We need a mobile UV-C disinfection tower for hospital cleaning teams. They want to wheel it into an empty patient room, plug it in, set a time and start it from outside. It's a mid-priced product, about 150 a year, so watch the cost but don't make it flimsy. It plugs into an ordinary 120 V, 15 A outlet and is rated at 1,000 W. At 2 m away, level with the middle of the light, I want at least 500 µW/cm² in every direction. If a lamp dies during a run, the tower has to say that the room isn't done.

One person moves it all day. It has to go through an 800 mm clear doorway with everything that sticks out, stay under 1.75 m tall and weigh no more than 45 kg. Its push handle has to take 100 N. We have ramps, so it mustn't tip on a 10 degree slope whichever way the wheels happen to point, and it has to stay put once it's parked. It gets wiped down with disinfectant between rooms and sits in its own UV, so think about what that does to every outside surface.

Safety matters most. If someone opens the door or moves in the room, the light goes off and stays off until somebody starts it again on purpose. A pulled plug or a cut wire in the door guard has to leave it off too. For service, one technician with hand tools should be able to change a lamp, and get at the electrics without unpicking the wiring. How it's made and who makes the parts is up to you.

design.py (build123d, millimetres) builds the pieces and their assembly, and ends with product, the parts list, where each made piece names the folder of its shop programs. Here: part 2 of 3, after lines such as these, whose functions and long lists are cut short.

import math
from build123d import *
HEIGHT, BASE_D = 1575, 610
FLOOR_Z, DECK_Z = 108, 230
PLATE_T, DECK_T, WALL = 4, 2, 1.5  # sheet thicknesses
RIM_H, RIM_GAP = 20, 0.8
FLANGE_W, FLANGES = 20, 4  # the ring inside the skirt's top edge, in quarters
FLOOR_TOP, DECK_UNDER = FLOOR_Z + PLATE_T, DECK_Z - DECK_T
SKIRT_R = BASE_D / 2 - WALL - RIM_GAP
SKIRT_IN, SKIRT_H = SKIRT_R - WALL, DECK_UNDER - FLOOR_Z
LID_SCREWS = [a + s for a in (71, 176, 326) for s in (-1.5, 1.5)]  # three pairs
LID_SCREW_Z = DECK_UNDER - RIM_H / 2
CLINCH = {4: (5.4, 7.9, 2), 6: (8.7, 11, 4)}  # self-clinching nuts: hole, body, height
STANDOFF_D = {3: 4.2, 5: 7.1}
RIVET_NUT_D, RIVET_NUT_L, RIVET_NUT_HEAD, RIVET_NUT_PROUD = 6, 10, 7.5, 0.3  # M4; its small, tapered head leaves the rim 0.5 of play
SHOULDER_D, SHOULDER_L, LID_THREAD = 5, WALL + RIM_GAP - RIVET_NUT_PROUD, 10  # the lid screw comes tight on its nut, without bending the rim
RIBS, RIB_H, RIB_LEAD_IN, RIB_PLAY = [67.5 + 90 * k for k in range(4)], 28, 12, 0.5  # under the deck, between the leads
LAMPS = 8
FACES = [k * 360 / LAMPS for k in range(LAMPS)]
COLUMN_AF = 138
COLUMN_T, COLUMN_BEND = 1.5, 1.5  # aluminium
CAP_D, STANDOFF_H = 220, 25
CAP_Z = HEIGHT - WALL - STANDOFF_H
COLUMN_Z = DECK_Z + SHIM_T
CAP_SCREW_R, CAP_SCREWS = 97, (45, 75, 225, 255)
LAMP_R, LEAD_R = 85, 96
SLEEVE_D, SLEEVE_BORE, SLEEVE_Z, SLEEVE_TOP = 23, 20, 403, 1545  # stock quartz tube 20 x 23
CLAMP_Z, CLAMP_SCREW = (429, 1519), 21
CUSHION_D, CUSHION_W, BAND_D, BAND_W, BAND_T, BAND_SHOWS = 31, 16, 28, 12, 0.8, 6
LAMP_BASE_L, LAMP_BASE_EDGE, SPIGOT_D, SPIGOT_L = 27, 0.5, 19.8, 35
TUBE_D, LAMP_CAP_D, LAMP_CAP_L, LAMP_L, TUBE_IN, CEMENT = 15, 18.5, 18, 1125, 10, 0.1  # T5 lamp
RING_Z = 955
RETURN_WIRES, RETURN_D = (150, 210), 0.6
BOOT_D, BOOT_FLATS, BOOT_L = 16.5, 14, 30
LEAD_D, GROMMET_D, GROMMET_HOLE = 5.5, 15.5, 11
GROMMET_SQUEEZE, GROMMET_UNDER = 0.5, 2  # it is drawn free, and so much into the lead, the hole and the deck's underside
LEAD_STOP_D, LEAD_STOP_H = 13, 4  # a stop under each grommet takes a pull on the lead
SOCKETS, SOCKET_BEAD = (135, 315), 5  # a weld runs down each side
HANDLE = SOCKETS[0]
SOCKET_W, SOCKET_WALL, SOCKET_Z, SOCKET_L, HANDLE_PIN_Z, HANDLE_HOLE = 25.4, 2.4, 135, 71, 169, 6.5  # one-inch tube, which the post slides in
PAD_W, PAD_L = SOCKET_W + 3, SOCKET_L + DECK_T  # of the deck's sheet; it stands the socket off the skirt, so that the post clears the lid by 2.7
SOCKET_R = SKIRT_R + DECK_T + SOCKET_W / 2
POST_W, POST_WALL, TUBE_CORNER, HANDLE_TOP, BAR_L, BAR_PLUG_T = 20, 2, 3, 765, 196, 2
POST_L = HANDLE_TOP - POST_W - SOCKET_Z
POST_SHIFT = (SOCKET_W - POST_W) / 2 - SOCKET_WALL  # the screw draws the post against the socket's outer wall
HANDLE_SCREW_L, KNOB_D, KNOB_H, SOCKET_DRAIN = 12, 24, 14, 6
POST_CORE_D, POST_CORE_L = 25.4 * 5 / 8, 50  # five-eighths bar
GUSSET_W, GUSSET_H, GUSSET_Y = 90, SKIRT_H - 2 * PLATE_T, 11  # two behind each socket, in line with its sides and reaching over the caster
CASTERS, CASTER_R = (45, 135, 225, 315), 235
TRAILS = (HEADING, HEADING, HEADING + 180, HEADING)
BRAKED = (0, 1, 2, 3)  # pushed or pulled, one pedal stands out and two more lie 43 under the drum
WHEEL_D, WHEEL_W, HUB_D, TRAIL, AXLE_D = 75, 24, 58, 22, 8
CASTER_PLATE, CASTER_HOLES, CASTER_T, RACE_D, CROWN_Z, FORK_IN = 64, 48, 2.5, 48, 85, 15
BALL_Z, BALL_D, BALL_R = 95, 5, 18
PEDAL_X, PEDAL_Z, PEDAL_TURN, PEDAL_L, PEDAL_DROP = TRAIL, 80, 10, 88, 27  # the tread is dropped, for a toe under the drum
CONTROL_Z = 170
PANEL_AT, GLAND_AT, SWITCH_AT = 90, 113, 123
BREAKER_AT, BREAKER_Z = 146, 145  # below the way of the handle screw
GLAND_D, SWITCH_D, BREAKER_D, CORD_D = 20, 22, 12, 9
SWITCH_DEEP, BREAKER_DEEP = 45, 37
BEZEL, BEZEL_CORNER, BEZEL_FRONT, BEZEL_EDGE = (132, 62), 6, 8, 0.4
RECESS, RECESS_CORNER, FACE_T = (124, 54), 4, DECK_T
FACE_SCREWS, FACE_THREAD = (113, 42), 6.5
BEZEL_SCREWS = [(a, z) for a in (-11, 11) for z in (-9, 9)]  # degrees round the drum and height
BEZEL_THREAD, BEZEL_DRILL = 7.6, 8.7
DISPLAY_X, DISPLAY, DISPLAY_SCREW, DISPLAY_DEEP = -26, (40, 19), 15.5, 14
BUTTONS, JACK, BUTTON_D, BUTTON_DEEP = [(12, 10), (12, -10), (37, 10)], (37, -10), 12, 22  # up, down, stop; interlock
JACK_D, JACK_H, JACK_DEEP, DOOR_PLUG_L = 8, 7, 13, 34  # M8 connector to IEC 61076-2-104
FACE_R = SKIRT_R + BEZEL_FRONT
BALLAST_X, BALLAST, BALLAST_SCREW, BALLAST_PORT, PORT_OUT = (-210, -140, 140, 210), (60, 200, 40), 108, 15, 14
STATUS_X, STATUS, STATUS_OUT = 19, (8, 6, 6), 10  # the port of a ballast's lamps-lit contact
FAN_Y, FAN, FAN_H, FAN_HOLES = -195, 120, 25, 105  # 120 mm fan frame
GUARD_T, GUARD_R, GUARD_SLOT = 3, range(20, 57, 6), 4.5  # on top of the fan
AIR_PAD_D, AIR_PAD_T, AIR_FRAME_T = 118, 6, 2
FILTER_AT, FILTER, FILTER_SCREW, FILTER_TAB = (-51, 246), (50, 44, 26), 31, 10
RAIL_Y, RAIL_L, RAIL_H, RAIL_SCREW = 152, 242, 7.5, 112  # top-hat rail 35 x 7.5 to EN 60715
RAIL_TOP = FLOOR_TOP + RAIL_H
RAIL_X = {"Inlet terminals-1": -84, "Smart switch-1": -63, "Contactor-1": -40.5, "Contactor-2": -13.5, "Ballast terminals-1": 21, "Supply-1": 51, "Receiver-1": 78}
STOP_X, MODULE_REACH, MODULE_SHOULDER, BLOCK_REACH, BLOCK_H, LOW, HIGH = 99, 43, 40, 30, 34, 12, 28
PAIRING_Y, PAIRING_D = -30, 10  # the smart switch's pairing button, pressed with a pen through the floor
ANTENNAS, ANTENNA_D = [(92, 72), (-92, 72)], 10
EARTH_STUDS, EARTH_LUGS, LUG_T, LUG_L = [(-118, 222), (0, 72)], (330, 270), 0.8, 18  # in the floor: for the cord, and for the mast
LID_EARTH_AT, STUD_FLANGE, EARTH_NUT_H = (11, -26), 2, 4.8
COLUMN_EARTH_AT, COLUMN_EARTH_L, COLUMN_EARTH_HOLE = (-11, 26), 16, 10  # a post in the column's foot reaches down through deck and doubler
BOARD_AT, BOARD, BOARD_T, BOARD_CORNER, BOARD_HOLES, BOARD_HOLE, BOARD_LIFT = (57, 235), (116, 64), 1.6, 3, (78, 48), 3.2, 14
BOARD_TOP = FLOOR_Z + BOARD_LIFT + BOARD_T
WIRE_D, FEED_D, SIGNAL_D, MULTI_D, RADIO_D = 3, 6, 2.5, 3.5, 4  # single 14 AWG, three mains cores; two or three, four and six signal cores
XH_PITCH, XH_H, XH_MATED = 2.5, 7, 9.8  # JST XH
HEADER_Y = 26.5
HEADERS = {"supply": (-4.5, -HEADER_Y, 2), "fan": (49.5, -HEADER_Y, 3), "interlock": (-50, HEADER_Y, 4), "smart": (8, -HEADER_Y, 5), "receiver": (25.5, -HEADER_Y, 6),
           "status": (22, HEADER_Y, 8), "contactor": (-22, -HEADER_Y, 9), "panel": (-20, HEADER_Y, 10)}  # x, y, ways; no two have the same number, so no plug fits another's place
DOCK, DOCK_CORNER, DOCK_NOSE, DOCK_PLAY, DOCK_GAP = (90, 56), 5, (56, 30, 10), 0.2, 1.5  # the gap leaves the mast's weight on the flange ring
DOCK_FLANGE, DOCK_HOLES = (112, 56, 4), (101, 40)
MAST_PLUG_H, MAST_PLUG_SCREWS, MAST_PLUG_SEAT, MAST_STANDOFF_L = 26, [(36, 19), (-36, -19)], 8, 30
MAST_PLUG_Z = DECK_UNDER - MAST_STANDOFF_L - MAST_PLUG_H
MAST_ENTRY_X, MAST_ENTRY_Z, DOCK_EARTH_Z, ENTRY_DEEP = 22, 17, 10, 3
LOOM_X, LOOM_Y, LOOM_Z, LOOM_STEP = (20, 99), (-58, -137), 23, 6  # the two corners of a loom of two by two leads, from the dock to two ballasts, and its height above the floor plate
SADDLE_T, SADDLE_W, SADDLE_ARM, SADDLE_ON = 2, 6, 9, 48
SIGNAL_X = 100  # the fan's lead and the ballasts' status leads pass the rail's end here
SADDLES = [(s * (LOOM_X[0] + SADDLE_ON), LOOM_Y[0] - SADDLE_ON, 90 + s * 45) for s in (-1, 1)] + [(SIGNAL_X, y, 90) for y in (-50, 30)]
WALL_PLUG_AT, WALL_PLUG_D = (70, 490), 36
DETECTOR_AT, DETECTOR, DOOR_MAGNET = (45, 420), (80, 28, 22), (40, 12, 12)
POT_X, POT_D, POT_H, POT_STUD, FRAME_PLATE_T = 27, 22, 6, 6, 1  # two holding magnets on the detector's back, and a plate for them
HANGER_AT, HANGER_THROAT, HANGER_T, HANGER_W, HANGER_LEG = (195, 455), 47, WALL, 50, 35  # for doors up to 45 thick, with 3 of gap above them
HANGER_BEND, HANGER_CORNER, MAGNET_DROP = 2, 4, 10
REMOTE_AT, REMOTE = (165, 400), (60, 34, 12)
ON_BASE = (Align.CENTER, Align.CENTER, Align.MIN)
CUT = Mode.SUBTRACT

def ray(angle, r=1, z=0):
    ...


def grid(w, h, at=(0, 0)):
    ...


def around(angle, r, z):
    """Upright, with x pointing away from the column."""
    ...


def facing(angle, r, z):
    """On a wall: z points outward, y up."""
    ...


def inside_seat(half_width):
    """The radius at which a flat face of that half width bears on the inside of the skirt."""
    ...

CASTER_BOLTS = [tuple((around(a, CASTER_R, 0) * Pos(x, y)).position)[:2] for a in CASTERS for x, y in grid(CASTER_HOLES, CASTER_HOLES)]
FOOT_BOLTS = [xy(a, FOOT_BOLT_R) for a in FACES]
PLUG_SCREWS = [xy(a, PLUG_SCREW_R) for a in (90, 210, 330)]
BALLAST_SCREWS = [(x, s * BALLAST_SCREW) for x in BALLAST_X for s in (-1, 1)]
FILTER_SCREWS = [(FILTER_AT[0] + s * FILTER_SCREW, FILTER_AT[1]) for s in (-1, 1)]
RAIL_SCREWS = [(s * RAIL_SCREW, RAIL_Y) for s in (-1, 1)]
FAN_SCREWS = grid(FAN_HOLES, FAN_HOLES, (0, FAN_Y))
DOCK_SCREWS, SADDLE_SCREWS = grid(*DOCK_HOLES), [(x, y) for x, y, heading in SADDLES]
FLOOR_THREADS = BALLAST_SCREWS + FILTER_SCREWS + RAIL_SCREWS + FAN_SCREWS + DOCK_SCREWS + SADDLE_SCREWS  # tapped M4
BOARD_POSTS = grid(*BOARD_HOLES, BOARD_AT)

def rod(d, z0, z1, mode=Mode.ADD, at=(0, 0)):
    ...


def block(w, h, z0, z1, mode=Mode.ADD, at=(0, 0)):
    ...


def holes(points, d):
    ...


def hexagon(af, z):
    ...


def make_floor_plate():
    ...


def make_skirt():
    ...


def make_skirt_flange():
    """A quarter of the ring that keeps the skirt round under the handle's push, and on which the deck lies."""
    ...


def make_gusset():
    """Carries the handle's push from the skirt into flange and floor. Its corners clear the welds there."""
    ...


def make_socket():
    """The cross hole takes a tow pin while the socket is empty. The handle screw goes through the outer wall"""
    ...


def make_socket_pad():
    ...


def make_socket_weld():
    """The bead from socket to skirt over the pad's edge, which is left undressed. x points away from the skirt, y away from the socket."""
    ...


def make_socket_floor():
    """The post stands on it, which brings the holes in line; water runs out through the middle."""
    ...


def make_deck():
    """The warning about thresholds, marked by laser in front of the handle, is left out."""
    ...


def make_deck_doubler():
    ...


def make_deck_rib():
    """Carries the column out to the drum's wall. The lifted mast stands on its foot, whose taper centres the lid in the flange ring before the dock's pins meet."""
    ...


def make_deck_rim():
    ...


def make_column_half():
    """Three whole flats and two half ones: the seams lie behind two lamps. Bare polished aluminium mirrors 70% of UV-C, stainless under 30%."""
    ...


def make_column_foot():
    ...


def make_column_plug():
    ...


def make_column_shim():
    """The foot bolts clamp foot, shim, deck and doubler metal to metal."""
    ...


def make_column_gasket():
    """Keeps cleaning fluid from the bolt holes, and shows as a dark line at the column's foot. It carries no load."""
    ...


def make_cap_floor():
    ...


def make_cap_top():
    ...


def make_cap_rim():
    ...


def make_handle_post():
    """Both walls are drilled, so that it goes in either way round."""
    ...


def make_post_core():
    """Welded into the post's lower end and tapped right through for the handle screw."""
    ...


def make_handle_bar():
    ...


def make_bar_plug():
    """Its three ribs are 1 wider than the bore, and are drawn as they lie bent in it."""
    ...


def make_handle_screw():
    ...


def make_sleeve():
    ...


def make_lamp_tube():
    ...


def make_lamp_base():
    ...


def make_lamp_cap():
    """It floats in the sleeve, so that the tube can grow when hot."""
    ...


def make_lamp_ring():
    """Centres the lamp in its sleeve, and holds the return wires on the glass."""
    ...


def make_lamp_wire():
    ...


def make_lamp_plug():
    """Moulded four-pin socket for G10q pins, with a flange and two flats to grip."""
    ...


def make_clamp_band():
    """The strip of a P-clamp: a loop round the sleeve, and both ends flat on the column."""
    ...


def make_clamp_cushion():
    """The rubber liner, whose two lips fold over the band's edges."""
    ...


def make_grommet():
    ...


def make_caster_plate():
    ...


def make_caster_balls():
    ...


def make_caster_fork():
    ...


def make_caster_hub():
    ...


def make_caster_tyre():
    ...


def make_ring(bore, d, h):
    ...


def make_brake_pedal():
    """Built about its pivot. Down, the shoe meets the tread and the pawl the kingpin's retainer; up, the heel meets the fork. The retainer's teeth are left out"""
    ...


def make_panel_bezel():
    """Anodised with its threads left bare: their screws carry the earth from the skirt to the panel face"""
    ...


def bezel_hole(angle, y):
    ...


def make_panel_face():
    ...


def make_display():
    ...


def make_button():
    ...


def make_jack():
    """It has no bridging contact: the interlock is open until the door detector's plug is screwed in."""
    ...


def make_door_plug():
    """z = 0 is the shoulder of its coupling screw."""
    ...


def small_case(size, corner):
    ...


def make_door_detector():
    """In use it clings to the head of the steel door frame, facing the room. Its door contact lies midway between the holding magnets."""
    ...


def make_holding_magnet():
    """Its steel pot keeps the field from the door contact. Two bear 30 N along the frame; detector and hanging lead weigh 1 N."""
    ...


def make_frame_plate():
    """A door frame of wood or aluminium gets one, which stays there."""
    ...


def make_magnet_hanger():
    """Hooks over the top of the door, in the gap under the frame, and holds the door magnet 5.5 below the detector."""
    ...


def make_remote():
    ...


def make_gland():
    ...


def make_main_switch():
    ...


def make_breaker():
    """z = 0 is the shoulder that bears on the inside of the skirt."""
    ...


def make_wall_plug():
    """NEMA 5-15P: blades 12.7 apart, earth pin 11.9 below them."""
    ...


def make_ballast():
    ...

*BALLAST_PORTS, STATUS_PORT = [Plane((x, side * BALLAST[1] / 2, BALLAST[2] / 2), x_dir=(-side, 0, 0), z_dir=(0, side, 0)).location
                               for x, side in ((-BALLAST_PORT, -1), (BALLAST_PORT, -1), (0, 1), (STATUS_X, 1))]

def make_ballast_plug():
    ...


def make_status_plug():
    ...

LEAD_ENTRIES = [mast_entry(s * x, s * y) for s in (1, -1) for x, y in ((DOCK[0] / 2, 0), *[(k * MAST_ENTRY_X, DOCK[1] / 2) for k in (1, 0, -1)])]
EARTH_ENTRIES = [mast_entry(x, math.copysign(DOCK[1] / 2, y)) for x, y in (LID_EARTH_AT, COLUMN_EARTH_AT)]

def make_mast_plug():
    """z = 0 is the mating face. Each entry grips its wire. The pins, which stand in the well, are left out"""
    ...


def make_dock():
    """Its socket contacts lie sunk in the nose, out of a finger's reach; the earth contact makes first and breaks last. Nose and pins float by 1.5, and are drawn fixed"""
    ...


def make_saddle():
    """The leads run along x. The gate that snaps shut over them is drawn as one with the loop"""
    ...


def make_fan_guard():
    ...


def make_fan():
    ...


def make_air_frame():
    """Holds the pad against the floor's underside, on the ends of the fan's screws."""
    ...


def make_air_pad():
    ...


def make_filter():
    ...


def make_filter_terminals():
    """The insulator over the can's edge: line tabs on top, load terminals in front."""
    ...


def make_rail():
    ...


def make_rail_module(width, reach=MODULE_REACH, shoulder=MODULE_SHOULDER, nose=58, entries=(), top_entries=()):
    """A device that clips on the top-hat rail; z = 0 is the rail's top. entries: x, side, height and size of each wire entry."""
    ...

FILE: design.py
ENTRIES = {
    "Inlet terminals": {"cord": (4, 1, 16, CORD_D), "earth": (-8, 1, LOW, WIRE_D)},
    "Smart switch": {"L in": (-4.5, 1, LOW, WIRE_D), "N in": (4.5, 1, LOW, WIRE_D), "L out": (-4.5, -1, LOW, WIRE_D), "N out": (4.5, -1, LOW, WIRE_D), "antenna": (-4.5, -1, HIGH, SIGNAL_D),
                     "board": (4.5, 1, HIGH, MULTI_D)},
    "Contactor": {"1": (9, -1, LOW, WIRE_D), "3": (1, -1, LOW, WIRE_D), "1 on": (9, -1, HIGH, WIRE_D), "3 on": (1, -1, HIGH, WIRE_D),
                  "2": (9, 1, LOW, WIRE_D), "4": (1, 1, LOW, WIRE_D), "coil and mirror": (-9, 1, HIGH, MULTI_D)},  # poles 1-2 and 3-4
    "Ballast terminals": {"L": (8, -1, LOW, WIRE_D), "N": (0, -1, LOW, WIRE_D)},
    "Supply": {"L": (-4.5, -1, HIGH, WIRE_D), "N": (4.5, -1, HIGH, WIRE_D), "12 V": (1.5, 1, HIGH, SIGNAL_D)},
    "Receiver": {"board": (4.5, 1, HIGH, RADIO_D), "antenna": (14, -1, HIGH, SIGNAL_D)},
}
TOP_ENTRIES = {
    "Inlet terminals": {"L": (-8, 19, WIRE_D), "N": (0, 19, WIRE_D), "PE": (8, 19, WIRE_D)},
    "Ballast terminals": {0: (-8, 8, FEED_D), 1: (-8, -12, FEED_D), 2: (8, -12, FEED_D), 3: (8, 8, FEED_D), "PE": (0, 19, WIRE_D)},
}


def make_device(name, width):
    if name in TOP_ENTRIES:
        return make_rail_module(width, BLOCK_REACH, BLOCK_H, None, ENTRIES[name].values(), TOP_ENTRIES[name].values())
    return make_rail_module(width, entries=ENTRIES[name].values())


def make_smart_switch():
    with BuildPart() as part:
        add(make_device("Smart switch", 18))
        rod(PAIRING_D - 2, -7, -4, at=(0, PAIRING_Y))
    return part.part


def make_timer_board():
    with BuildPart() as part:
        with BuildSketch():
            RectangleRounded(*BOARD, BOARD_CORNER)
            holes(grid(*BOARD_HOLES), BOARD_HOLE)
        extrude(amount=BOARD_T)
    return part.part


def make_header(name):
    w = XH_PITCH * (HEADERS[name][2] + 1)
    with BuildPart() as part:
        block(w, 5.8, 0, XH_H)
        block(w - 1.6, 4.2, 2, XH_H, CUT)
        block(1.4, 2, 2, XH_H, CUT, (0, -2.5))  # keyway
    return part.part


def make_header_plug(name):
    w = XH_PITCH * (HEADERS[name][2] + 1)
    with BuildPart() as part:
        block(w - 1.56, 4.24, 2, XH_MATED)
        block(w, 4.24, XH_MATED - 1, XH_MATED)
        block(1, 1.4, 2.5, XH_H, at=(0, -2.1))  # key
    return part.part


def make_antenna():
    with BuildPart() as part:
        rod(45, -14, 0)
        fillet(part.edges().group_by(Axis.Z)[0], 8)
        rod(ANTENNA_D, 0, 11)
    return part.part


def make_earth_lug():
    with BuildPart() as part:
        with BuildSketch():
            Circle(5)
            Rectangle(LUG_L, 4.5, align=(Align.MIN, Align.CENTER))
            Circle(2.65, mode=CUT)
        extrude(amount=LUG_T)
        with Locations((LUG_L - 4, 0, 2.5)):
            Cylinder(2.4, 8, rotation=(0, 90, 0))
    return part.part


# ---- Standard parts

SCREW_HEADS = {("ISO7380", 3): (5.7, 1.65, 2), ("ISO7380", 4): (7.6, 2.2, 2.5), ("ISO7380", 6): (10.5, 3.3, 4),
               ("ISO7045", 3): (5.6, 2.4, 0), ("ISO7045", 4): (8, 3.1, 0), ("ISO7045", 5): (9.5, 3.7, 0), ("ISO4762", 4): (7, 4, 3), ("ISO4762", 5): (8.5, 5, 4),
               ("ISO4017", 6): (10, 4, 0)}


def make_screw(standard, d, length):
    head, k, key = SCREW_HEADS[standard, d]
    with BuildPart() as part:
        if standard == "ISO4017":
            extrude(hexagon(head, 0), k)
        else:
            rod(head, 0, k)
            fillet(part.edges().group_by(Axis.Z)[-1], {"ISO7380": 0.85, "ISO7045": 0.5, "ISO4762": 0.1}[standard] * k)
        if key:
            extrude(hexagon(key, k), -0.55 * k, mode=CUT)
        if standard == "ISO7045":
            block(head / 2, d / 5, k / 2, k, CUT)
            block(d / 5, head / 2, k / 2, k, CUT)
        rod(d, -length, 0)
        chamfer(part.edges().group_by(Axis.Z)[0], d / 10)
    return part.part


def make_nut(d, af, h, collar=0):
    with BuildPart() as part:
        extrude(hexagon(af, 0), h)
        if collar:
            rod(af - 0.8, h, h + collar)
        rod(d, 0, h + collar, CUT)
    return part.part


def make_clinch_nut(d):
    shank, body, h = CLINCH[d]
    with BuildPart() as part:
        rod(body, 0, h)
        rod(shank, -0.9, 0)
        rod(d, -0.9, h, CUT)
    return part.part


def make_rivet_nut():
    """z = 0 is the sheet's outside. The bulge that setting raises behind the sheet is left out."""
    with BuildPart() as part:
        Cone(RIVET_NUT_HEAD / 2, RIVET_NUT_D / 2, RIVET_NUT_PROUD, align=ON_BASE)
        rod(RIVET_NUT_D, -RIVET_NUT_L, 0)
        rod(4, -RIVET_NUT_L, RIVET_NUT_PROUD, CUT)
        rod(4.2, -3.5, RIVET_NUT_PROUD, CUT)
    return part.part


def make_lid_screw():
    with BuildPart() as part:
        add(make_screw("ISO7380", 4, SHOULDER_L + LID_THREAD))
        rod(SHOULDER_D, -SHOULDER_L, 0)
    return part.part


def make_knurled_nut():
    with BuildPart() as part:
        rod(8, 0, 5.2)
        rod(16, 5.2, 9.2)
        rod(4, 0, 9.2, CUT)
    return part.part


def make_earth_nut():
    """With its captive toothed washer."""
    with BuildPart() as part:
        extrude(hexagon(8, 0), EARTH_NUT_H)
        rod(10, 0, 0.8)
        rod(5, 0, EARTH_NUT_H, CUT)
    return part.part


def make_earth_screw():
    """With its captive toothed washer; z = 0 is the washer's face."""
    with BuildPart() as part:
        with Locations((0, 0, 0.8)):
            add(make_screw("ISO7045", 5, 10))
        rod(10, 0, 0.8)
    return part.part


def make_stud(d, length, flange=0):
    with BuildPart() as part:
        rod(d, 0, length)
        chamfer(part.edges().group_by(Axis.Z)[-1], 0.6)
        if flange:
            rod(flange, 0, STUD_FLANGE)
    return part.part


def cable(d, colour, *corners):
    """A cable along straight runs, bent round each corner on four diameters, or as wide as the runs allow."""
    pts = [Vector(p) for p in corners]
    runs = [b - a for a, b in zip(pts, pts[1:])]
    ways = [run.normalized() for run in runs]
    turns = [0] + [math.tan(math.radians(a.get_angle(b)) / 2) for a, b in zip(ways, ways[1:])] + [0]
    through = [(pts[0], ways[0])]
    for k in range(1, len(pts) - 1):
        if turns[k] < 0.01:
            continue
        r = min(4 * d, 0.97 * runs[k - 1].length / (turns[k - 1] + turns[k]), 0.97 * runs[k].length / (turns[k] + turns[k + 1]))
        a, b, back = ways[k - 1], ways[k], r * turns[k]
        middle = pts[k] + (b - a).normalized() * (math.hypot(r, back) - r)
        through += [(pts[k] - a * back, a), (middle, (a + b).normalized()), (pts[k] + b * back, b)]
    through.append((pts[-1], ways[-1]))
    kept = [p for p, q in zip(through, through[1:]) if p is through[0] or (p[0] - q[0]).length > d / 2] + through[-1:]
    return {"d": d, "finish": colour, "through": [["frame", [round(v, 2) for v in p], [round(v, 4) for v in way]] for p, way in kept]}


if __name__ == "__main__":
    FLIP = Rot(180, 0, 0)

    def out(angle, r, z):
        return facing(angle, r, z).location

    lamp_at = [around(a, LAMP_R, SLEEVE_Z) for a in FACES]
    clamp_at = [(a, z) for a in FACES for z in CLAMP_Z]
    fork_at = [Pos(ray(a, CASTER_R)) * Rot(0, 0, trail) for a, trail in zip(CASTERS, TRAILS)]
    wheel_at = [at * Pos(TRAIL, 0, WHEEL_D / 2) * Rot(90, 0, 0) for at in fork_at]
    pedal_at = [fork_at[k] * Pos(PEDAL_X, 0, PEDAL_Z) for k in BRAKED]
    panel = out(PANEL_AT, FACE_R, CONTROL_Z)
    knob_at = out(HANDLE, SOCKET_R + SOCKET_W / 2, HANDLE_PIN_Z)
    post_at = around(HANDLE, SOCKET_R + POST_SHIFT, SOCKET_Z)
    bar_at = post_at * Pos(0, 0, POST_L + POST_W / 2) * Rot(90, 0, 0)
    air_at = Pos(0, FAN_Y, FLOOR_Z) * FLIP
    ballast_at = [Pos(x, 0, FLOOR_TOP) for x in BALLAST_X]
    port_at = [at * port for at in ballast_at for port in BALLAST_PORTS]
    device_at = {name: Pos(x, RAIL_Y, RAIL_TOP) for name, x in RAIL_X.items()}
    header_at = {name: Pos(BOARD_AT[0] + x, BOARD_AT[1] + y, BOARD_TOP) for name, (x, y, ways) in HEADERS.items()}
    column_earth_z = COLUMN_Z + PLATE_T - COLUMN_EARTH_L
    lug_at = [*[Pos(*at, FLOOR_TOP) * Rot(0, 0, a) for at, a in zip(EARTH_STUDS, EARTH_LUGS)],
              Pos(*LID_EARTH_AT, DECK_UNDER - PLATE_T - STUD_FLANGE) * Rot(0, 0, 270) * FLIP, Pos(*COLUMN_EARTH_AT, column_earth_z) * Rot(0, 0, 90) * FLIP]
    mast_plug_at, detector_at = Pos(0, 0, MAST_PLUG_Z), Pos(*DETECTOR_AT, FRAME_PLATE_T + POT_H)
    breaker_at, switch_at = out(BREAKER_AT, inside_seat(7), BREAKER_Z), out(SWITCH_AT, SKIRT_R, CONTROL_Z)

    flange, gusset, socket, socket_floor = make_skirt_flange(), make_gusset(), make_socket(), make_socket_floor()
    column_half, rib, socket_pad, knurled_nut = make_column_half(), make_deck_rib(), make_socket_pad(), make_knurled_nut()
    sleeve, lamp_plug, band, cushion, grommet = make_sleeve(), make_lamp_plug(), make_clamp_band(), make_clamp_cushion(), make_grommet()
    tube, base, lamp_cap, ring, return_wire = make_lamp_tube(), make_lamp_base(), make_lamp_cap(), make_lamp_ring(), make_lamp_wire()
    plate, balls, fork, hub, tyre, pedal = make_caster_plate(), make_caster_balls(), make_caster_fork(), make_caster_hub(), make_caster_tyre(), make_brake_pedal()
    inner_ring, outer_ring = make_ring(AXLE_D, 12.5, 7), make_ring(12.6, 22, 7)  # bearing 608
    ballast, ballast_plug, antenna, lug, button, bar_plug = make_ballast(), make_ballast_plug(), make_antenna(), make_earth_lug(), make_button(), make_bar_plug()
    contactor, status_plug, saddle, holding_magnet, bead = make_device("Contactor", 27), make_status_plug(), make_saddle(), make_holding_magnet(), make_socket_weld()
    end_stop, lead_stop, clinch_4, clinch_6 = make_rail_module(6, 22, 28, None), make_ring(LEAD_D - 0.4, LEAD_STOP_D, LEAD_STOP_H), make_clinch_nut(4), make_clinch_nut(6)
    board_standoff, cap_standoff, mast_standoff = make_ring(3, STANDOFF_D[3], BOARD_LIFT), make_ring(5, STANDOFF_D[5], STANDOFF_H), make_ring(5, STANDOFF_D[5], MAST_STANDOFF_L)
    button_3, short_4, button_4, button_6 = (make_screw("ISO7380", d, length) for d, length in ((3, 8), (4, 6), (4, 8), (6, 10)))
    pan_3, pan_4, fan_screw, cap_screw = make_screw("ISO7045", 3, 6), make_screw("ISO7045", 4, 8), make_screw("ISO4762", 4, 40), make_screw("ISO4762", 5, 10)
    bolt_6, lock_6, lid_screw, mast_screw, earth_stud = make_screw("ISO4017", 6, 16), make_nut(6, 10, 5.2, 1.8), make_lid_screw(), make_screw("ISO4762", 5, 25), make_stud(5, 18)
    earth_nut, rivet_nut, button_nut, antenna_nut = make_earth_nut(), make_rivet_nut(), make_nut(BUTTON_D, 14, 2.5), make_nut(ANTENNA_D, 16, 5)

    assembly = Compound(children=[
        Pos(0, 0, FLOOR_Z) * make_floor_plate(),  # Floor plate-1
        Pos(0, 0, FLOOR_Z) * make_skirt(),  # Skirt-1
        *[around(HANDLE + k * 360 / FLANGES, 0, DECK_UNDER - PLATE_T) * flange for k in range(FLANGES)],  # Skirt flange
        *[around(a, inside_seat(GUSSET_Y + PLATE_T / 2), FLOOR_TOP) * Rot(90, 0, 0) * Pos(0, 0, s * GUSSET_Y - PLATE_T / 2) * gusset for a in SOCKETS for s in (-1, 1)],  # Gusset
        *[around(a, SOCKET_R, SOCKET_Z) * socket for a in SOCKETS],  # Socket
        *[around(a, SOCKET_R, SOCKET_Z - DECK_T) * socket_floor for a in SOCKETS],  # Socket floor
        *[out(a, SKIRT_R, SOCKET_Z + SOCKET_L - PAD_L / 2) * socket_pad for a in SOCKETS],  # Socket pad
        *[around(a, SKIRT_R, SOCKET_Z + SOCKET_L / 2) * side * Pos(0, SOCKET_W / 2) * bead for a in SOCKETS for side in (Rot(), FLIP)],  # Socket weld
        *[out(a, SKIRT_R, LID_SCREW_Z) * rivet_nut for a in LID_SCREWS],  # Skirt nut
        *[Pos(x, y, FLOOR_Z) * board_standoff for x, y in BOARD_POSTS],  # Board standoff
        *[Pos(x, y, FLOOR_Z) * earth_stud for x, y in EARTH_STUDS],  # Earth stud
        Pos(0, 0, DECK_UNDER) * make_deck(),  # Deck-1
        Pos(0, 0, DECK_UNDER - RIM_H) * make_deck_rim(),  # Deck rim-1
        Pos(0, 0, DECK_UNDER - PLATE_T) * make_deck_doubler(),  # Deck doubler-1
        *[around(a, 0, DECK_UNDER) * Rot(90, 0, 0) * rib for a in RIBS],  # Deck rib
        Pos(*LID_EARTH_AT, DECK_UNDER - PLATE_T) * FLIP * make_stud(5, 12, 10),  # Lid earth stud-1
        *[Pos(x, y, DECK_UNDER) * FLIP * mast_standoff for x, y in MAST_PLUG_SCREWS],  # Mast standoff
        mast_plug_at * make_mast_plug(),  # Mast plug-1
        *[mast_plug_at * Pos(x, y, MAST_PLUG_SEAT) * FLIP * mast_screw for x, y in MAST_PLUG_SCREWS],  # Mast plug screw
        *[out(a, BASE_D / 2, LID_SCREW_Z) * lid_screw for a in LID_SCREWS],  # Lid screw
        *[around(a, LEAD_R, DECK_Z) * grommet for a in FACES],  # Grommet
        *[around(a, LEAD_R, DECK_UNDER - GROMMET_UNDER - LEAD_STOP_H) * lead_stop for a in FACES],  # Lead stop
        *[around(a, 0, COLUMN_Z) * column_half for a in (0, 180)],  # Column half
        Pos(0, 0, COLUMN_Z) * make_column_foot(),  # Column foot-1
        Pos(0, 0, DECK_Z) * make_column_shim(),  # Column shim-1
        Pos(0, 0, DECK_Z) * make_column_gasket(),  # Column gasket-1
        Pos(*COLUMN_EARTH_AT, COLUMN_Z + PLATE_T) * FLIP * make_ring(5, STANDOFF_D[5], COLUMN_EARTH_L),  # Column earth post-1
        Pos(0, 0, CAP_Z - PLATE_T) * make_column_plug(),  # Column plug-1
        *[out(a, COLUMN_AF / 2 - COLUMN_T, z) * Pos(-CLAMP_SCREW, 0) * FLIP * clinch_4 for a, z in clamp_at],  # Column nut
        *[Pos(x, y, CAP_Z - PLATE_T) * FLIP * clinch_6 for x, y in PLUG_SCREWS],  # Plug nut
        *[Pos(x, y, DECK_UNDER - PLATE_T) * FLIP * bolt_6 for x, y in FOOT_BOLTS],  # Foot bolt
        *[Pos(x, y, COLUMN_Z + PLATE_T) * clinch_6 for x, y in FOOT_BOLTS],  # Foot nut
        Pos(0, 0, CAP_Z) * make_cap_floor(),  # Cap floor-1
        *[around(a, CAP_SCREW_R, CAP_Z) * cap_standoff for a in CAP_SCREWS],  # Cap standoff
        *[Pos(x, y, CAP_Z + WALL) * button_6 for x, y in PLUG_SCREWS],  # Plug screw
        Pos(0, 0, HEIGHT - WALL) * make_cap_top(),  # Cap top-1
        Pos(0, 0, CAP_Z) * make_cap_rim(),  # Cap rim-1
        *[around(a, CAP_SCREW_R, HEIGHT) * cap_screw for a in CAP_SCREWS],  # Cap screw
        *[at * sleeve for at in lamp_at],  # Quartz sleeve
        *[at * tube for at in lamp_at],  # Lamp tube
        *[at * base for at in lamp_at],  # Lamp base
        *[at * lamp_cap for at in lamp_at],  # Lamp cap
        *[around(a, LAMP_R, RING_Z) * ring for a in FACES],  # Lamp ring
        *[at * Pos(ray(a, TUBE_D / 2 + RETURN_D)) * return_wire for at in lamp_at for a in RETURN_WIRES],  # Return wire
        *[at * lamp_plug for at in lamp_at],  # Lamp plug
        *[around(a, LAMP_R, z) * band for a, z in clamp_at],  # Clamp band
        *[around(a, LAMP_R, z) * cushion for a, z in clamp_at],  # Clamp cushion
        *[out(a, COLUMN_AF / 2 + 2 * BAND_T, z) * Pos(-CLAMP_SCREW, 0) * pan_4 for a, z in clamp_at],  # Clamp screw
        post_at * make_handle_post(),  # Handle post-1
        post_at * make_post_core(),  # Post core-1
        bar_at * Pos(0, 0, -BAR_L / 2) * make_handle_bar(),  # Handle bar-1
        *[bar_at * end * Pos(0, 0, BAR_L / 2) * bar_plug for end in (Rot(), FLIP)],  # Bar plug
        knob_at * make_handle_screw(),  # Handle screw-1
        *[around(a, CASTER_R, 0) * plate for a in CASTERS],  # Caster plate
        *[around(a, CASTER_R, BALL_Z) * balls for a in CASTERS],  # Caster balls
        *[at * fork for at in fork_at],  # Caster fork
        *[at * hub for at in wheel_at],  # Caster hub
        *[at * tyre for at in wheel_at],  # Caster tyre
        *[at * Pos(0, 0, z) * inner_ring for at in wheel_at for z in (-WHEEL_W / 2, WHEEL_W / 2 - 7)],  # Wheel inner ring
        *[at * Pos(0, 0, z) * outer_ring for at in wheel_at for z in (-WHEEL_W / 2, WHEEL_W / 2 - 7)],  # Wheel outer ring
        *[at * pedal for at in pedal_at],  # Brake pedal
        *[Pos(x, y, FLOOR_TOP) * bolt_6 for x, y in CASTER_BOLTS],  # Caster bolt
        *[Pos(x, y, FLOOR_Z - CASTER_T) * FLIP * lock_6 for x, y in CASTER_BOLTS],  # Caster nut
        out(PANEL_AT, SKIRT_R, CONTROL_Z) * make_panel_bezel(),  # Panel bezel-1
        *[out(PANEL_AT + a, SKIRT_IN, CONTROL_Z + z) * FLIP * button_4 for a, z in BEZEL_SCREWS],  # Bezel screw
        panel * Pos(0, 0, -FACE_T) * make_panel_face(),  # Panel face-1
        *[panel * Pos(x, y) * button_3 for x, y in grid(*FACE_SCREWS)],  # Face screw
        panel * Pos(DISPLAY_X, 0, -FACE_T) * make_display(),  # Timer display-1
        *[panel * Pos(DISPLAY_X, side * DISPLAY_SCREW) * button_3 for side in (-1, 1)],  # Display screw
        *[panel * Pos(x, y) * button for x, y in BUTTONS[:2]],  # Timer button
        panel * Pos(*BUTTONS[2]) * button,  # Stop button-1
        *[panel * Pos(x, y, -FACE_T) * FLIP * button_nut for x, y in BUTTONS],  # Button nut
        panel * Pos(*JACK) * make_jack(),  # Interlock jack-1
        panel * Pos(*JACK, -FACE_T) * FLIP * make_nut(JACK_D, 13, 4),  # Jack nut-1

        panel * Pos(*JACK, JACK_H) * make_door_plug(),  # Door plug-1
        detector_at * make_door_detector(),  # Door detector-1
        *[detector_at * Pos(side * POT_X, 0, -POT_H) * holding_magnet for side in (-1, 1)],  # Holding magnet
        Pos(*DETECTOR_AT) * make_frame_plate(),  # Frame plate-1
        Pos(*HANGER_AT) * make_magnet_hanger(),  # Magnet hanger-1
        Pos(*HANGER_AT) * out(0, HANGER_THROAT / 2 + HANGER_T, MAGNET_DROP) * small_case(DOOR_MAGNET, 3),  # Door magnet-1
        Pos(*REMOTE_AT) * make_remote(),  # Remote control-1
        out(GLAND_AT, SKIRT_R, CONTROL_Z) * make_gland(),  # Cord gland-1
        out(GLAND_AT, inside_seat(13), CONTROL_Z) * FLIP * make_nut(GLAND_D, 26, 5),  # Gland nut-1
        switch_at * make_main_switch(),  # Main switch-1
        out(SWITCH_AT, inside_seat(13.5), CONTROL_Z) * FLIP * make_nut(SWITCH_D, 27, 4),  # Switch nut-1
        breaker_at * make_breaker(),  # Breaker-1
        out(BREAKER_AT, SKIRT_R, BREAKER_Z) * make_nut(BREAKER_D, 15, 3),  # Breaker nut-1
        Pos(*WALL_PLUG_AT, WALL_PLUG_D / 2) * Rot(0, 90, 0) * make_wall_plug(),  # Mains plug-1
        *[at * ballast for at in ballast_at],  # Ballast
        *[at * ballast_plug for at in port_at],  # Ballast plug
        *[at * STATUS_PORT * status_plug for at in ballast_at],  # Status plug
        *[Pos(x, y, FLOOR_TOP + WALL) * short_4 for x, y in BALLAST_SCREWS],  # Ballast screw
        Pos(0, 0, FLOOR_TOP) * make_dock(),  # Dock socket-1
        *[Pos(x, y, FLOOR_TOP + DOCK_FLANGE[2]) * button_4 for x, y in DOCK_SCREWS],  # Dock screw
        *[Pos(x, y, FLOOR_TOP) * Rot(0, 0, heading) * saddle for x, y, heading in SADDLES],  # Wire saddle
        *[Pos(x, y, FLOOR_TOP + SADDLE_T) * short_4 for x, y in SADDLE_SCREWS],  # Saddle screw
        Pos(0, FAN_Y, FLOOR_TOP) * make_fan(),  # Fan-1
        Pos(0, FAN_Y, FLOOR_TOP + FAN_H) * make_fan_guard(),  # Fan guard-1
        *[Pos(x, y, FLOOR_TOP + FAN_H + GUARD_T) * fan_screw for x, y in FAN_SCREWS],  # Fan screw
        air_at * make_air_frame(),  # Air filter frame-1
        air_at * make_air_pad(),  # Air filter pad-1
        *[Pos(x, y, FLOOR_Z - AIR_FRAME_T) * FLIP * knurled_nut for x, y in FAN_SCREWS],  # Air filter nut
        Pos(*FILTER_AT, FLOOR_TOP) * make_filter(),  # Mains filter-1
        Pos(*FILTER_AT, FLOOR_TOP) * make_filter_terminals(),  # Filter terminals-1
        *[Pos(x, y, FLOOR_TOP + WALL) * short_4 for x, y in FILTER_SCREWS],  # Filter screw
        Pos(0, RAIL_Y, FLOOR_TOP) * make_rail(),  # Rail-1
        *[Pos(x, y, FLOOR_TOP + 1) * short_4 for x, y in RAIL_SCREWS],  # Rail screw
        *[Pos(side * STOP_X, RAIL_Y, RAIL_TOP) * end_stop for side in (-1, 1)],  # End stop
        device_at["Inlet terminals-1"] * make_device("Inlet terminals", 24),  # Inlet terminals-1
        device_at["Smart switch-1"] * make_smart_switch(),  # Smart switch-1
        *[device_at[f"Contactor-{n}"] * contactor for n in (1, 2)],  # Contactor
        device_at["Ballast terminals-1"] * make_device("Ballast terminals", 42),  # Ballast terminals-1
        device_at["Supply-1"] * make_device("Supply", 18),  # Supply-1
        device_at["Receiver-1"] * make_device("Receiver", 36),  # Receiver-1
        Pos(*BOARD_AT, BOARD_TOP - BOARD_T) * make_timer_board(),  # Timer board-1
        *[Pos(x, y, BOARD_TOP) * pan_3 for x, y in BOARD_POSTS],  # Board screw
        header_at["supply"] * make_header("supply"),  # Supply header-1
        header_at["fan"] * make_header("fan"),  # Fan header-1
        header_at["interlock"] * make_header("interlock"),  # Interlock header-1
        header_at["smart"] * make_header("smart"),  # Smart header-1
        header_at["receiver"] * make_header("receiver"),  # Receiver header-1
        header_at["status"] * make_header("status"),  # Status header-1
        header_at["contactor"] * make_header("contactor"),  # Contactor header-1
        header_at["panel"] * make_header("panel"),  # Panel header-1
        header_at["supply"] * make_header_plug("supply"),  # Supply header plug-1
        header_at["fan"] * make_header_plug("fan"),  # Fan header plug-1
        header_at["interlock"] * make_header_plug("interlock"),  # Interlock header plug-1
        header_at["smart"] * make_header_plug("smart"),  # Smart header plug-1
        header_at["receiver"] * make_header_plug("receiver"),  # Receiver header plug-1
        header_at["status"] * make_header_plug("status"),  # Status header plug-1
        header_at["contactor"] * make_header_plug("contactor"),  # Contactor header plug-1
        header_at["panel"] * make_header_plug("panel"),  # Panel header plug-1
        *[Pos(x, y, FLOOR_Z) * antenna for x, y in ANTENNAS],  # Antenna
        *[Pos(x, y, FLOOR_TOP) * antenna_nut for x, y in ANTENNAS],  # Antenna nut
        *[at * lug for at in lug_at],  # Earth lug
        *[at * Pos(0, 0, LUG_T) * earth_nut for at in lug_at[:3]],  # Earth nut
        lug_at[3] * Pos(0, 0, LUG_T) * make_earth_screw(),  # Earth screw-1
    ])

    # ---- Wiring. Each end is two points: the terminal, and the first corner in front of it.
    def end(at, run, x=0, y=0, z=0):
        return (at * Pos(x, y, z)).position, (at * Pos(x, y, z + run)).position

    def entry(device, name, run=14, copy=1):
        x, side, z, d = ENTRIES[device][name]
        reach = BLOCK_REACH if device in TOP_ENTRIES else MODULE_REACH
        return end(device_at[f"{device}-{copy}"] * Pos(x, side * (reach - ENTRY_DEEP), z) * Rot(-90 * side, 0, 0), run + ENTRY_DEEP)

    def top_entry(device, name, level):
        x, y, d = TOP_ENTRIES[device][name]
        return end(device_at[f"{device}-1"], level - (RAIL_TOP + BLOCK_H - ENTRY_DEEP), x, y, BLOCK_H - ENTRY_DEEP)

    def header(name, level, first=1, last=None):
        """Over the ways from first to last."""
        ways = HEADERS[name][2]
        return end(header_at[name], level - BOARD_TOP - XH_MATED, XH_PITCH * (first + (last or ways) - 1 - ways) / 2, z=XH_MATED)

    def into_mast_plug(at, run):
        return end(mast_plug_at * at, run + ENTRY_DEEP, z=-ENTRY_DEEP)

    def lug_end(k, run):
        return end(lug_at[k] * Pos(LUG_L, 0, 2.5) * Rot(0, 90, 0), run)

    def switch_tab(x, y):
        return end(switch_at, -16, x, y, -SWITCH_DEEP)

    def breaker_tab(y):
        return end(breaker_at, -16, 0, y, -BREAKER_DEEP)

    def filter_tab(x, level):
        top = FLOOR_TOP + FILTER[2] + FILTER_TAB
        return end(Pos(*FILTER_AT, top), level - top, x, -8)

    def behind_panel(at, deep, run):
        return end(panel, -run, *at, -deep)

    def wire(d, colour, start, finish, *between):
        return cable(d, colour, *start, *between, *finish[::-1])

    def lamp_lead(k):
        angle, boot, (plug, turn) = FACES[k], SLEEVE_Z - LAMP_BASE_L - BOOT_L, into_mast_plug(LEAD_ENTRIES[k], 22)
        return cable(LEAD_D, "black rubber", ray(angle, LAMP_R, boot), ray(angle, LAMP_R, boot - 35), ray(angle, LEAD_R, DECK_Z + 10), ray(angle, LEAD_R, plug.Z), turn, plug)

    def loom_lead(k):
        """Carries lamp k on from the dock. Lamps k and k + 4 stand opposite each other, and share a ballast."""
        plug = end(port_at[3 * (k % len(BALLAST_X)) + k // len(BALLAST_X)], 0, z=PORT_OUT)[0]
        side = math.copysign(1, plug.X)
        upper = abs(plug.X) > BALLAST_X[-1] - BALLAST[0] / 2  # the outer ballast's pair lies on top
        lane = LOOM_STEP / 2 * math.copysign(1, side * (BALLAST_X[k % len(BALLAST_X)] - plug.X))  # the lead to the nearer outlet lies nearer the ballasts
        z, mitre = FLOOR_TOP + LOOM_Z + LOOM_STEP * (upper - 0.5), lane * math.tan(math.radians(22.5))
        x, y = side * (LOOM_X[0] + lane), LOOM_Y[1] + lane
        over = [(side * (BALLAST_X[2] + BALLAST_PORT), y, z)] if upper else []
        return cable(LEAD_D, "black rubber", (x, ENTRY_DEEP - DOCK[1] / 2, z), (x, LOOM_Y[0] + mitre, z), (side * (LOOM_X[1] + mitre), y, z), *over, (plug.X, y, plug.Z), plug)

    def status_lead(k):
        """It lies on the shoulders of the rail's devices, and passes the rail's end."""
        start, level, x = end(ballast_at[k] * STATUS_PORT, (12, 9, 9, 12)[k], z=STATUS_OUT), RAIL_TOP + MODULE_SHOULDER + SIGNAL_D / 2, SIGNAL_X + 3 * k
        return wire(SIGNAL_D, SIGNAL, start, header("status", 146, 2 * k + 1, 2 * k + 2), (start[1].X, start[1].Y, level), (x, start[1].Y, level), (x, 200, level))

    def ballast_feed(k):
        start, plug = top_entry("Ballast terminals", k, 186), end(port_at[3 * k + 2], 0, z=PORT_OUT)[0]
        return cable(FEED_D, "grey plastic", *start, (plug.X, start[1].Y, start[1].Z), (plug.X, start[1].Y, plug.Z), plug)

    LIVE, NEUTRAL, EARTH, SIGNAL = "black plastic", "white plastic", "green plastic", "grey plastic"
    ROW_Y = BOARD_AT[1] - HEADER_Y  # the row of headers that faces the rail
    TO_ROW = ROW_Y - RAIL_Y - MODULE_REACH
    # Rails
    #   120 V, 9 A: wall plug, cord, inlet terminals, 15 A breaker in the live core, two-pole main switch, filter; looped through the smart switch to contactor 1 and supply
    #   120 V switched, 8.4 A: contactors 1 and 2 in series, ballast terminals, one three-core feed to each twin ballast
    #   140 V, 0.8 A, eight times: ballast, four-core lead in a loom, dock socket, mast plug, four-core lead through the deck, lamp; each ballast feeds two opposite lamps
    #   12 V, 1.25 A, of which 0.8 A are drawn: supply to the timer board, which makes 5 V, 0.1 A for its controller, the loops and the display
    # Door detector, on four cores: fused 12 V, ground, and two supervised loops, each fed from 5 V through 2k2 and ending in a resistor inside the detector
    #   door shut: 1k, 1.6 V, accepted from 1 to 2 V; nothing moving, detector powered: 4k7, 3.4 V, accepted from 3 to 4 V
    #   an open core, or a short of a loop to 12 V, to ground or to the other loop, leaves at least one window
    #   comparator U3 feeds the stop chain only while both are in their windows; the controller measures both as well, and drops the coils by itself
    #   before each start it must have seen the door open and shut, so a magnet laid beside the detector starts nothing
    # Stop chain, 12 V, 0.4 A, all in series: the comparator's switch Q7, stop button, the receiver's off contact, the smart switch's off contact
    #   the on contact of receiver or smart switch closes for a moment and pulls in relay K1, which holds itself from the chain and feeds both contactors' coils
    #   any break or power cut drops K1, and the lamps stay off until a new start, whatever the controller does
    # Loads and inputs, on eight headers of the timer board that all differ in their number of ways
    #   two contactor coils 12 V 0.18 A: K1, and transistors Q1 and Q5, which wait 30 s and then time the cycle; Q4 drops K1 at its end
    #     contactor 1 closes first and opens last, so only contactor 2 meets the inrush; the controller reads each mirror contact, and allows no start unless both have dropped
    #   four status contacts, each closed while both lamps of its ballast burn: controller inputs; one that opens ends the cycle as failed, with the buzzer and its number on the display
    #   fan 12 V 0.2 A: transistor Q2; its speed pulses go to the controller, and a stall ends the cycle likewise
    #   buzzer: Q3; up and down buttons: controller inputs; display: two-wire bus; receiver: 12 V from its header
    # Earth: cord, inlet terminals, floor stud 1 under a nut of its own; floor stud 2, the dock's leading contact, and from the mast plug one wire to the lid's stud and one to the column's post
    #   inlet terminals to the ballasts' feeds; skirt, bezel screws, the bezel's bare threads and face screws to the panel face with its buttons and jack
    # Service: with the cord pulled and the handle and the six lid screws out, the mast (lid, column and lamps, 14.5 kg) lifts off the dock and stands on the feet of its ribs.
    # The controller's program (delay, count-down, self-test, watchdog) is not part of this design
    cables = [
        *[lead(k) for lead in (lamp_lead, loom_lead) for k in range(LAMPS)],
        *[lead(k) for lead in (ballast_feed, status_lead) for k in range(len(BALLAST_X))],
        # the cord is 4.6 m long; the length that lies behind the drum is drawn
        wire(CORD_D, "grey rubber", end(Pos(*WALL_PLUG_AT, WALL_PLUG_D / 2) * Rot(0, -90, 0), 30), entry("Inlet terminals", "cord", 26),
             (-30, WALL_PLUG_AT[1], CORD_D / 2), ray(GLAND_AT, 530, CORD_D / 2), ray(GLAND_AT, 400, CORD_D / 2), ray(GLAND_AT, 368, CONTROL_Z), ray(GLAND_AT, 262, CONTROL_Z)),
        # the door detector's lead is 10 m long, and drawn likewise
        wire(MULTI_D, SIGNAL, end(panel, 25, *JACK, JACK_H + DOOR_PLUG_L), end(detector_at * Pos(0, 0, 6) * Rot(0, -90, 0), 35, z=DETECTOR[0] / 2), (-JACK[0], 385, 6)),
        wire(WIRE_D, LIVE, top_entry("Inlet terminals", "L", 165), breaker_tab(-5)),
        wire(WIRE_D, LIVE, breaker_tab(5), switch_tab(5, 5)),
        wire(WIRE_D, NEUTRAL, top_entry("Inlet terminals", "N", 176), switch_tab(5, -5)),
        wire(WIRE_D, LIVE, switch_tab(-5, 5), filter_tab(10, 188), (-95, 222, 188)),
        wire(WIRE_D, NEUTRAL, switch_tab(-5, -5), filter_tab(-10, 174), (-95, 220, 174)),
        *[cable(WIRE_D, colour, start, (start.X, FILTER_AT[1] - FILTER[1] / 2 - 4, start.Z))
          for colour, (start, _) in ((LIVE, entry("Smart switch", "L in")), (NEUTRAL, entry("Smart switch", "N in")))],
        wire(WIRE_D, LIVE, entry("Smart switch", "L out", 22), entry("Contactor", "1", 22)),
        wire(WIRE_D, NEUTRAL, entry("Smart switch", "N out"), entry("Contactor", "3")),
        wire(WIRE_D, LIVE, entry("Contactor", "1 on"), entry("Supply", "L")),
        wire(WIRE_D, NEUTRAL, entry("Contactor", "3 on", 22), entry("Supply", "N", 22)),
        wire(WIRE_D, LIVE, entry("Contactor", "2", 11), entry("Contactor", "4", 11, copy=2)),
        wire(WIRE_D, NEUTRAL, entry("Contactor", "4", 16), entry("Contactor", "2", 16, copy=2)),
        wire(WIRE_D, LIVE, entry("Contactor", "3", 22, copy=2), entry("Ballast terminals", "L", 35)),
        wire(WIRE_D, NEUTRAL, entry("Contactor", "1", copy=2), entry("Ballast terminals", "N", 27)),
        wire(WIRE_D, EARTH, entry("Inlet terminals", "earth", 10), lug_end(0, 8)),
        wire(WIRE_D, EARTH, top_entry("Inlet terminals", "PE", 190), top_entry("Ballast terminals", "PE", 190)),
        wire(WIRE_D, EARTH, lug_end(1, 6), end(out(90, DOCK[1] / 2, FLOOR_TOP + DOCK_EARTH_Z), 9, z=-ENTRY_DEEP)),
        *[wire(WIRE_D, EARTH, lug_end(k, 14), into_mast_plug(at, 30)) for k, at in zip((2, 3), EARTH_ENTRIES)],
        wire(SIGNAL_D, "red plastic", entry("Supply", "12 V", TO_ROW), header("supply", RAIL_TOP + HIGH)[:1]),
        wire(MULTI_D, SIGNAL, entry("Contactor", "coil and mirror", TO_ROW), header("contactor", 156, 6, 9), (-25, ROW_Y, 156)),
        wire(MULTI_D, SIGNAL, entry("Contactor", "coil and mirror", TO_ROW, copy=2), header("contactor", RAIL_TOP + HIGH, 1, 4)),
        wire(MULTI_D, SIGNAL, entry("Smart switch", "board", TO_ROW + 5), header("smart", 164), (-35, ROW_Y + 5, 164)),
        wire(RADIO_D, SIGNAL, entry("Receiver", "board", TO_ROW), header("receiver", RAIL_TOP + HIGH)[:1]),
        wire(SIGNAL_D, "red plastic", header("fan", 146), end(Pos(FAN / 2, FAN_Y + 40, FLOOR_TOP + FAN_H / 2) * Rot(0, 90, 0), SIGNAL_X - FAN / 2),
             *[(SIGNAL_X, y, z) for y, z in ((185, 151), (110, 151), (60, FLOOR_TOP + LOOM_Z), (-60, FLOOR_TOP + LOOM_Z), (-100, FLOOR_TOP + FAN_H / 2))]),
        wire(SIGNAL_D, SIGNAL, behind_panel(BUTTONS[1], BUTTON_DEEP, 14), header("panel", CONTROL_Z - 10, 1, 2)),
        wire(SIGNAL_D, SIGNAL, behind_panel(BUTTONS[2], BUTTON_DEEP, 27), header("panel", CONTROL_Z, 3, 4)),
        wire(SIGNAL_D, SIGNAL, behind_panel(BUTTONS[0], BUTTON_DEEP, 14), header("panel", CONTROL_Z + 10, 5, 6)),
        wire(MULTI_D, SIGNAL, behind_panel((DISPLAY_X, 0), DISPLAY_DEEP, 14), header("panel", CONTROL_Z, 7, 10)),
        wire(MULTI_D, SIGNAL, behind_panel(JACK, JACK_DEEP, 40), header("interlock", 148)),
        *[wire(SIGNAL_D, LIVE, end(Pos(*at, FLOOR_Z + 11), RAIL_TOP + HIGH - FLOOR_Z - 11), entry(device, "antenna")) for at, device in zip(ANTENNAS, ("Receiver", "Smart switch"))],
    ]

    # ---- Pieces
    def made(name, material="stainless steel 304", finish="polished stainless steel", **more):
        return {name: {"folder": name.lower().replace(" ", "_"), "material": material, "finish": finish, **more}}

    def bought(what, finish, material, grams, *threads):
        return {"bought": what, "finish": finish, "material": material, "grams": grams, **({"threads": list(threads)} if threads else {})}

    def thread(male, d, pitch, z0, z1, at=(0, 0)):
        return {"male": male, "d": d, "pitch": pitch, "from": [*at, z0], "to": [*at, z1]}

    def standard(what, *names):
        return {name: {"bought": what, "finish": "stainless steel"} for name in names}

    STEEL, MIRROR, NYLON = "stainless steel 304", "aluminium 5052-H32", "PA6 V0"
    LAMP = "UV-C lamp T5 amalgam 110 W 254 nm in a domed quartz sleeve 20 x 23, cemented to one ceramic base with four pins"
    CLAMP, AIR_FILTER = "cushioned P-clamp 22 mm, stainless with silicone liner", "air filter for a 120 mm fan, frame with washable open-cell pad"
    CASTER = "swivel castor 75 mm, 50 kg, ball bearings, plate 64 x 64, with total-lock brake for wheel and swivel"
    bezel_threads = [thread(False, 3, 0.5, BEZEL_FRONT - FACE_T, BEZEL_FRONT - FACE_T - FACE_THREAD, at) for at in grid(*FACE_SCREWS)] + [
        {"male": False, "d": 4, "pitch": 0.7, "from": list(a), "to": list(b)} for a, b in (end(bezel_hole(*hole), BEZEL_THREAD) for hole in BEZEL_SCREWS)]
    core_thread = {"male": False, "d": 6, "pitch": 1, **{side: list(ray(a, POST_CORE_D / 2, HANDLE_PIN_Z - SOCKET_Z)) for side, a in (("from", 0), ("to", 180))}}
    pieces = {
        **made("Floor plate", finish="stainless steel", threads=[thread(False, 4, 0.7, PLATE_T, 0, at) for at in FLOOR_THREADS]), **made("Skirt"),
        **made("Skirt flange", finish="stainless steel"), **made("Gusset", finish="stainless steel"), **made("Socket"), **made("Socket floor"), **made("Socket pad"),
        **made("Deck"), **made("Deck rim"), **made("Deck doubler", finish="stainless steel"), **made("Deck rib", finish="stainless steel"),
        **made("Column half", MIRROR, "polished aluminium"), **made("Column foot", MIRROR, "aluminium"), **made("Column plug", MIRROR, "aluminium"),
        **made("Cap floor"), **made("Cap top"), **made("Cap rim"), **made("Handle post"), **made("Handle bar"),
        **made("Post core", finish="stainless steel", threads=[core_thread]), **made("Column gasket", "silicone", "black rubber"),
        **made("Column shim", finish="stainless steel"), **made("Magnet hanger", finish="stainless steel"),
        **made("Panel bezel", "aluminium 6061-T6", "aluminium", threads=bezel_threads), **made("Panel face"), **made("Timer board", "FR4", "green plastic"),
        "Quartz sleeve": bought(LAMP, "clear", "glass", 255),
        "Lamp tube": bought(LAMP, "#c8f4ff plastic", "glass", 105),
        "Lamp base": bought(LAMP, "white plastic", "ceramic", 40),
        "Lamp cap": bought(LAMP, "white plastic", "ceramic", 8),
        "Lamp ring": bought(LAMP, "white plastic", "PTFE", 0.5),
        "Return wire": bought(LAMP, "stainless steel", STEEL, 2),
        "Lamp plug": bought("four-pin lamp socket G10q 600 V 2 A, moulded on a lead with crimped contacts", "black rubber", "silicone", 20),
        "Clamp band": bought(CLAMP, "stainless steel", STEEL, 9),
        "Clamp cushion": bought(CLAMP, "black rubber", "silicone", 4),
        "Grommet": bought("sealing grommet for 5.5 mm cable and an 11 mm hole in 2 mm sheet", "black rubber", "silicone", 0.6),
        "Lead stop": bought("clamp-on strain relief collar for 5.5 mm cable", "black plastic", NYLON, 0.5),
        "Skirt nut": bought("knurled blind rivet nut M4, small head, for sheet to 2 mm", "stainless steel", STEEL, 1.3, thread(False, 4, 0.7, -3.5, -RIVET_NUT_L)),
        "Lid screw": bought("button head shoulder screw M4 x 10, shoulder 5 x 2", "stainless steel", STEEL, 1.8, thread(True, 4, 0.7, -SHOULDER_L, -SHOULDER_L - LID_THREAD)),
        "Socket weld": bought("TIG filler rod ER308L, laid as a fillet weld", "stainless steel", STEEL, 10),
        "Bar plug": bought("ribbed tube plug for square tube 20 x 2", "black plastic", "LDPE", 2),
        "Handle screw": bought("knurled thumb screw M6 x 12 with collar", "stainless steel", STEEL, 30, thread(True, 6, 1, 0, -HANDLE_SCREW_L)),
        "Caster plate": bought(CASTER, "zinc steel", "steel DC01", 125),
        "Caster balls": bought(CASTER, "steel", "bearing steel 100Cr6", 9),
        "Caster fork": bought(CASTER, "zinc steel", "steel DC01", 190),
        "Caster hub": bought(CASTER, "dark grey plastic", "PA6", 38),
        "Caster tyre": bought(CASTER, "grey rubber", "TPU", 50),
        "Wheel inner ring": bought(CASTER, "steel", "bearing steel 100Cr6", 4),
        "Wheel outer ring": bought(CASTER, "steel", "bearing steel 100Cr6", 8),
        "Brake pedal": bought(CASTER, "zinc steel", "steel DC01", 70),
        "Timer display": bought("four-digit LED display module 5 V 0.3 W, with two brass inserts M3", "#5a1010 plastic", "PC V0", 14, *[thread(False, 3, 0.5, 0, -6, (0, side * DISPLAY_SCREW)) for side in (-1, 1)]),
        "Timer button": bought("push button 12 mm, normally open, 24 V 2 A", "stainless steel", STEEL, 7, thread(True, BUTTON_D, 0.75, 0, -12)),
        "Stop button": bought("push button 12 mm, normally closed, 24 V 2 A", "red plastic", "PC V0", 7, thread(True, BUTTON_D, 0.75, 0, -12)),
        "Button nut": bought("panel nut M12 x 0.75", "nickel", "brass C360", 1, thread(False, BUTTON_D, 0.75, 0, 2.5)),
        "Interlock jack": bought("four-pole panel socket M8, 30 V 4 A", "nickel", "brass C360", 6, thread(True, JACK_D, 1, 0, -8), thread(False, JACK_D, 1, JACK_H, 1)),
        "Door plug": bought("four-pole screw-locking plug M8, 30 V 4 A, moulded on its lead", "black plastic", "TPU", 6, thread(True, JACK_D, 1, 0, 1.5 - JACK_H)),
        "Door detector": bought("door detector 12 V 0.2 W: magnetic contact and motion sensor, each on its own loop with an end-of-line resistor, with two brass inserts M4", "white plastic", "ABS", 45,
                                *[thread(False, 4, 0.7, 0, POT_STUD + 2, (side * POT_X, 0)) for side in (-1, 1)]),
        "Holding magnet": bought("rubber-coated pot magnet 22 x 6, 58 N, with stud M4 x 6", "black rubber", "steel DC01", 11, thread(True, 4, 0.7, POT_H, POT_H + POT_STUD)),
        "Frame plate": bought("self-adhesive steel plate 80 x 28 x 1 for holding magnets", "white paint", "steel DC01", 17),
        "Door magnet": bought("self-adhesive magnet for a door contact", "white plastic", "ABS", 12),
        "Remote control": bought("433 MHz hand transmitter with two buttons and its own cell", "white plastic", "ABS", 25),
        "Cord gland": bought("cable gland M20 x 1.5 with cord clamp, 6 to 12 mm", "black plastic", NYLON, 12, thread(True, GLAND_D, 1.5, 0, -10)),
        "Gland nut": bought("gland lock nut M20 x 1.5", "black plastic", NYLON, 2, thread(False, GLAND_D, 1.5, 0, 5)),
        "Main switch": bought("two-pole latching push switch 22 mm, 250 V 20 A", "white plastic", "PC V0", 40, thread(True, SWITCH_D, 1, 0, -14)),
        "Switch nut": bought("panel nut M22 x 1", "nickel", "brass C360", 8, thread(False, SWITCH_D, 1, 0, 4)),
        "Breaker": bought("thermal circuit breaker 250 V 15 A, push to reset (resettable fuse)", "black plastic", "bakelite", 22, thread(True, BREAKER_D, 1, 0, 9)),
        "Breaker nut": bought("panel nut M12 x 1", "nickel", "brass C360", 2, thread(False, BREAKER_D, 1, 0, 3)),
        "Mains plug": bought("mains plug NEMA 5-15P 125 V 15 A, hospital grade", "grey plastic", NYLON, 60),
        "Ballast": bought("electronic preheat ballast 120 V 2.1 A for two UV lamps, potted, with lamp-fault shutdown and a potential-free status contact", "black paint", "steel DC01", 1200),
        "Ballast plug": bought("keyed, latching four-pole connector plug 600 V 9 A", "white plastic", NYLON, 4),
        "Status plug": bought("keyed two-pole signal connector plug 30 V 1 A", "green plastic", NYLON, 1),
        "Dock socket": bought("floating blind-mate connector socket, 32 poles and leading earth, 1000 V 5 A, with guide pins, in a surface housing with cable clamps", "grey plastic", "PA6-GF30 V0", 210),
        "Mast plug": bought("blind-mate connector plug, 32 poles and leading earth, 1000 V 5 A, in a flat hood with cable clamps", "grey plastic", "PA6-GF30 V0", 110),
        "Wire saddle": bought("locking wire saddle 12 x 12, for a screw M4", "white plastic", NYLON, 3),
        "Fan": bought("fan 120 x 25, 12 V 2.4 W, three wires with speed signal", "black plastic", "PBT-GF30 V0", 140),
        "Fan guard": bought("moulded finger guard 120 x 120, holes on 105", "black plastic", NYLON, 24),
        "Air filter frame": bought(AIR_FILTER, "black plastic", NYLON, 22),
        "Air filter pad": bought(AIR_FILTER, "dark grey rubber", "foam", 2),
        "Mains filter": bought("mains filter 250 V 16 A", "tin", "steel DC01", 120),
        "Filter terminals": bought("mains filter 250 V 16 A", "black plastic", NYLON, 10),
        "Rail": bought("DIN rail 35 x 7.5 x 242", "zinc steel", "steel DC01", 81),
        "End stop": bought("end clamp for DIN rail", "grey plastic", NYLON, 8),
        "Inlet terminals": bought("terminal block L N PE 600 V 30 A with DIN rail clip", "grey plastic", NYLON, 45),
        "Smart switch": bought("Wi-Fi smart switch 120 V with loop-through terminals 16 A, two potential-free contacts and DIN rail clip", "white plastic", "PC V0", 70),
        "Contactor": bought("two-pole lighting contactor 250 V 25 A, coil 12 V 2.2 W, with a gold-plated mirror contact to IEC 60947-4-1 and DIN rail clip", "light grey plastic", "PC V0", 160),
        "Ballast terminals": bought("distribution terminal block L N PE 600 V 30 A with DIN rail clip", "blue plastic", NYLON, 80),
        "Supply": bought("power supply 120 V to 12 V 15 W with DIN rail clip", "dark grey plastic", "PC V0", 80),
        "Receiver": bought("433 MHz remote control receiver 12 V 0.5 W with two momentary relay contacts and DIN rail clip", "light grey plastic", "PC V0", 75),
        **{f"{name.capitalize()} header": bought(f"JST B{ways}B-XH-A connector header", "white plastic", NYLON, round(0.1 + ways / 10, 1)) for name, (x, y, ways) in HEADERS.items()},
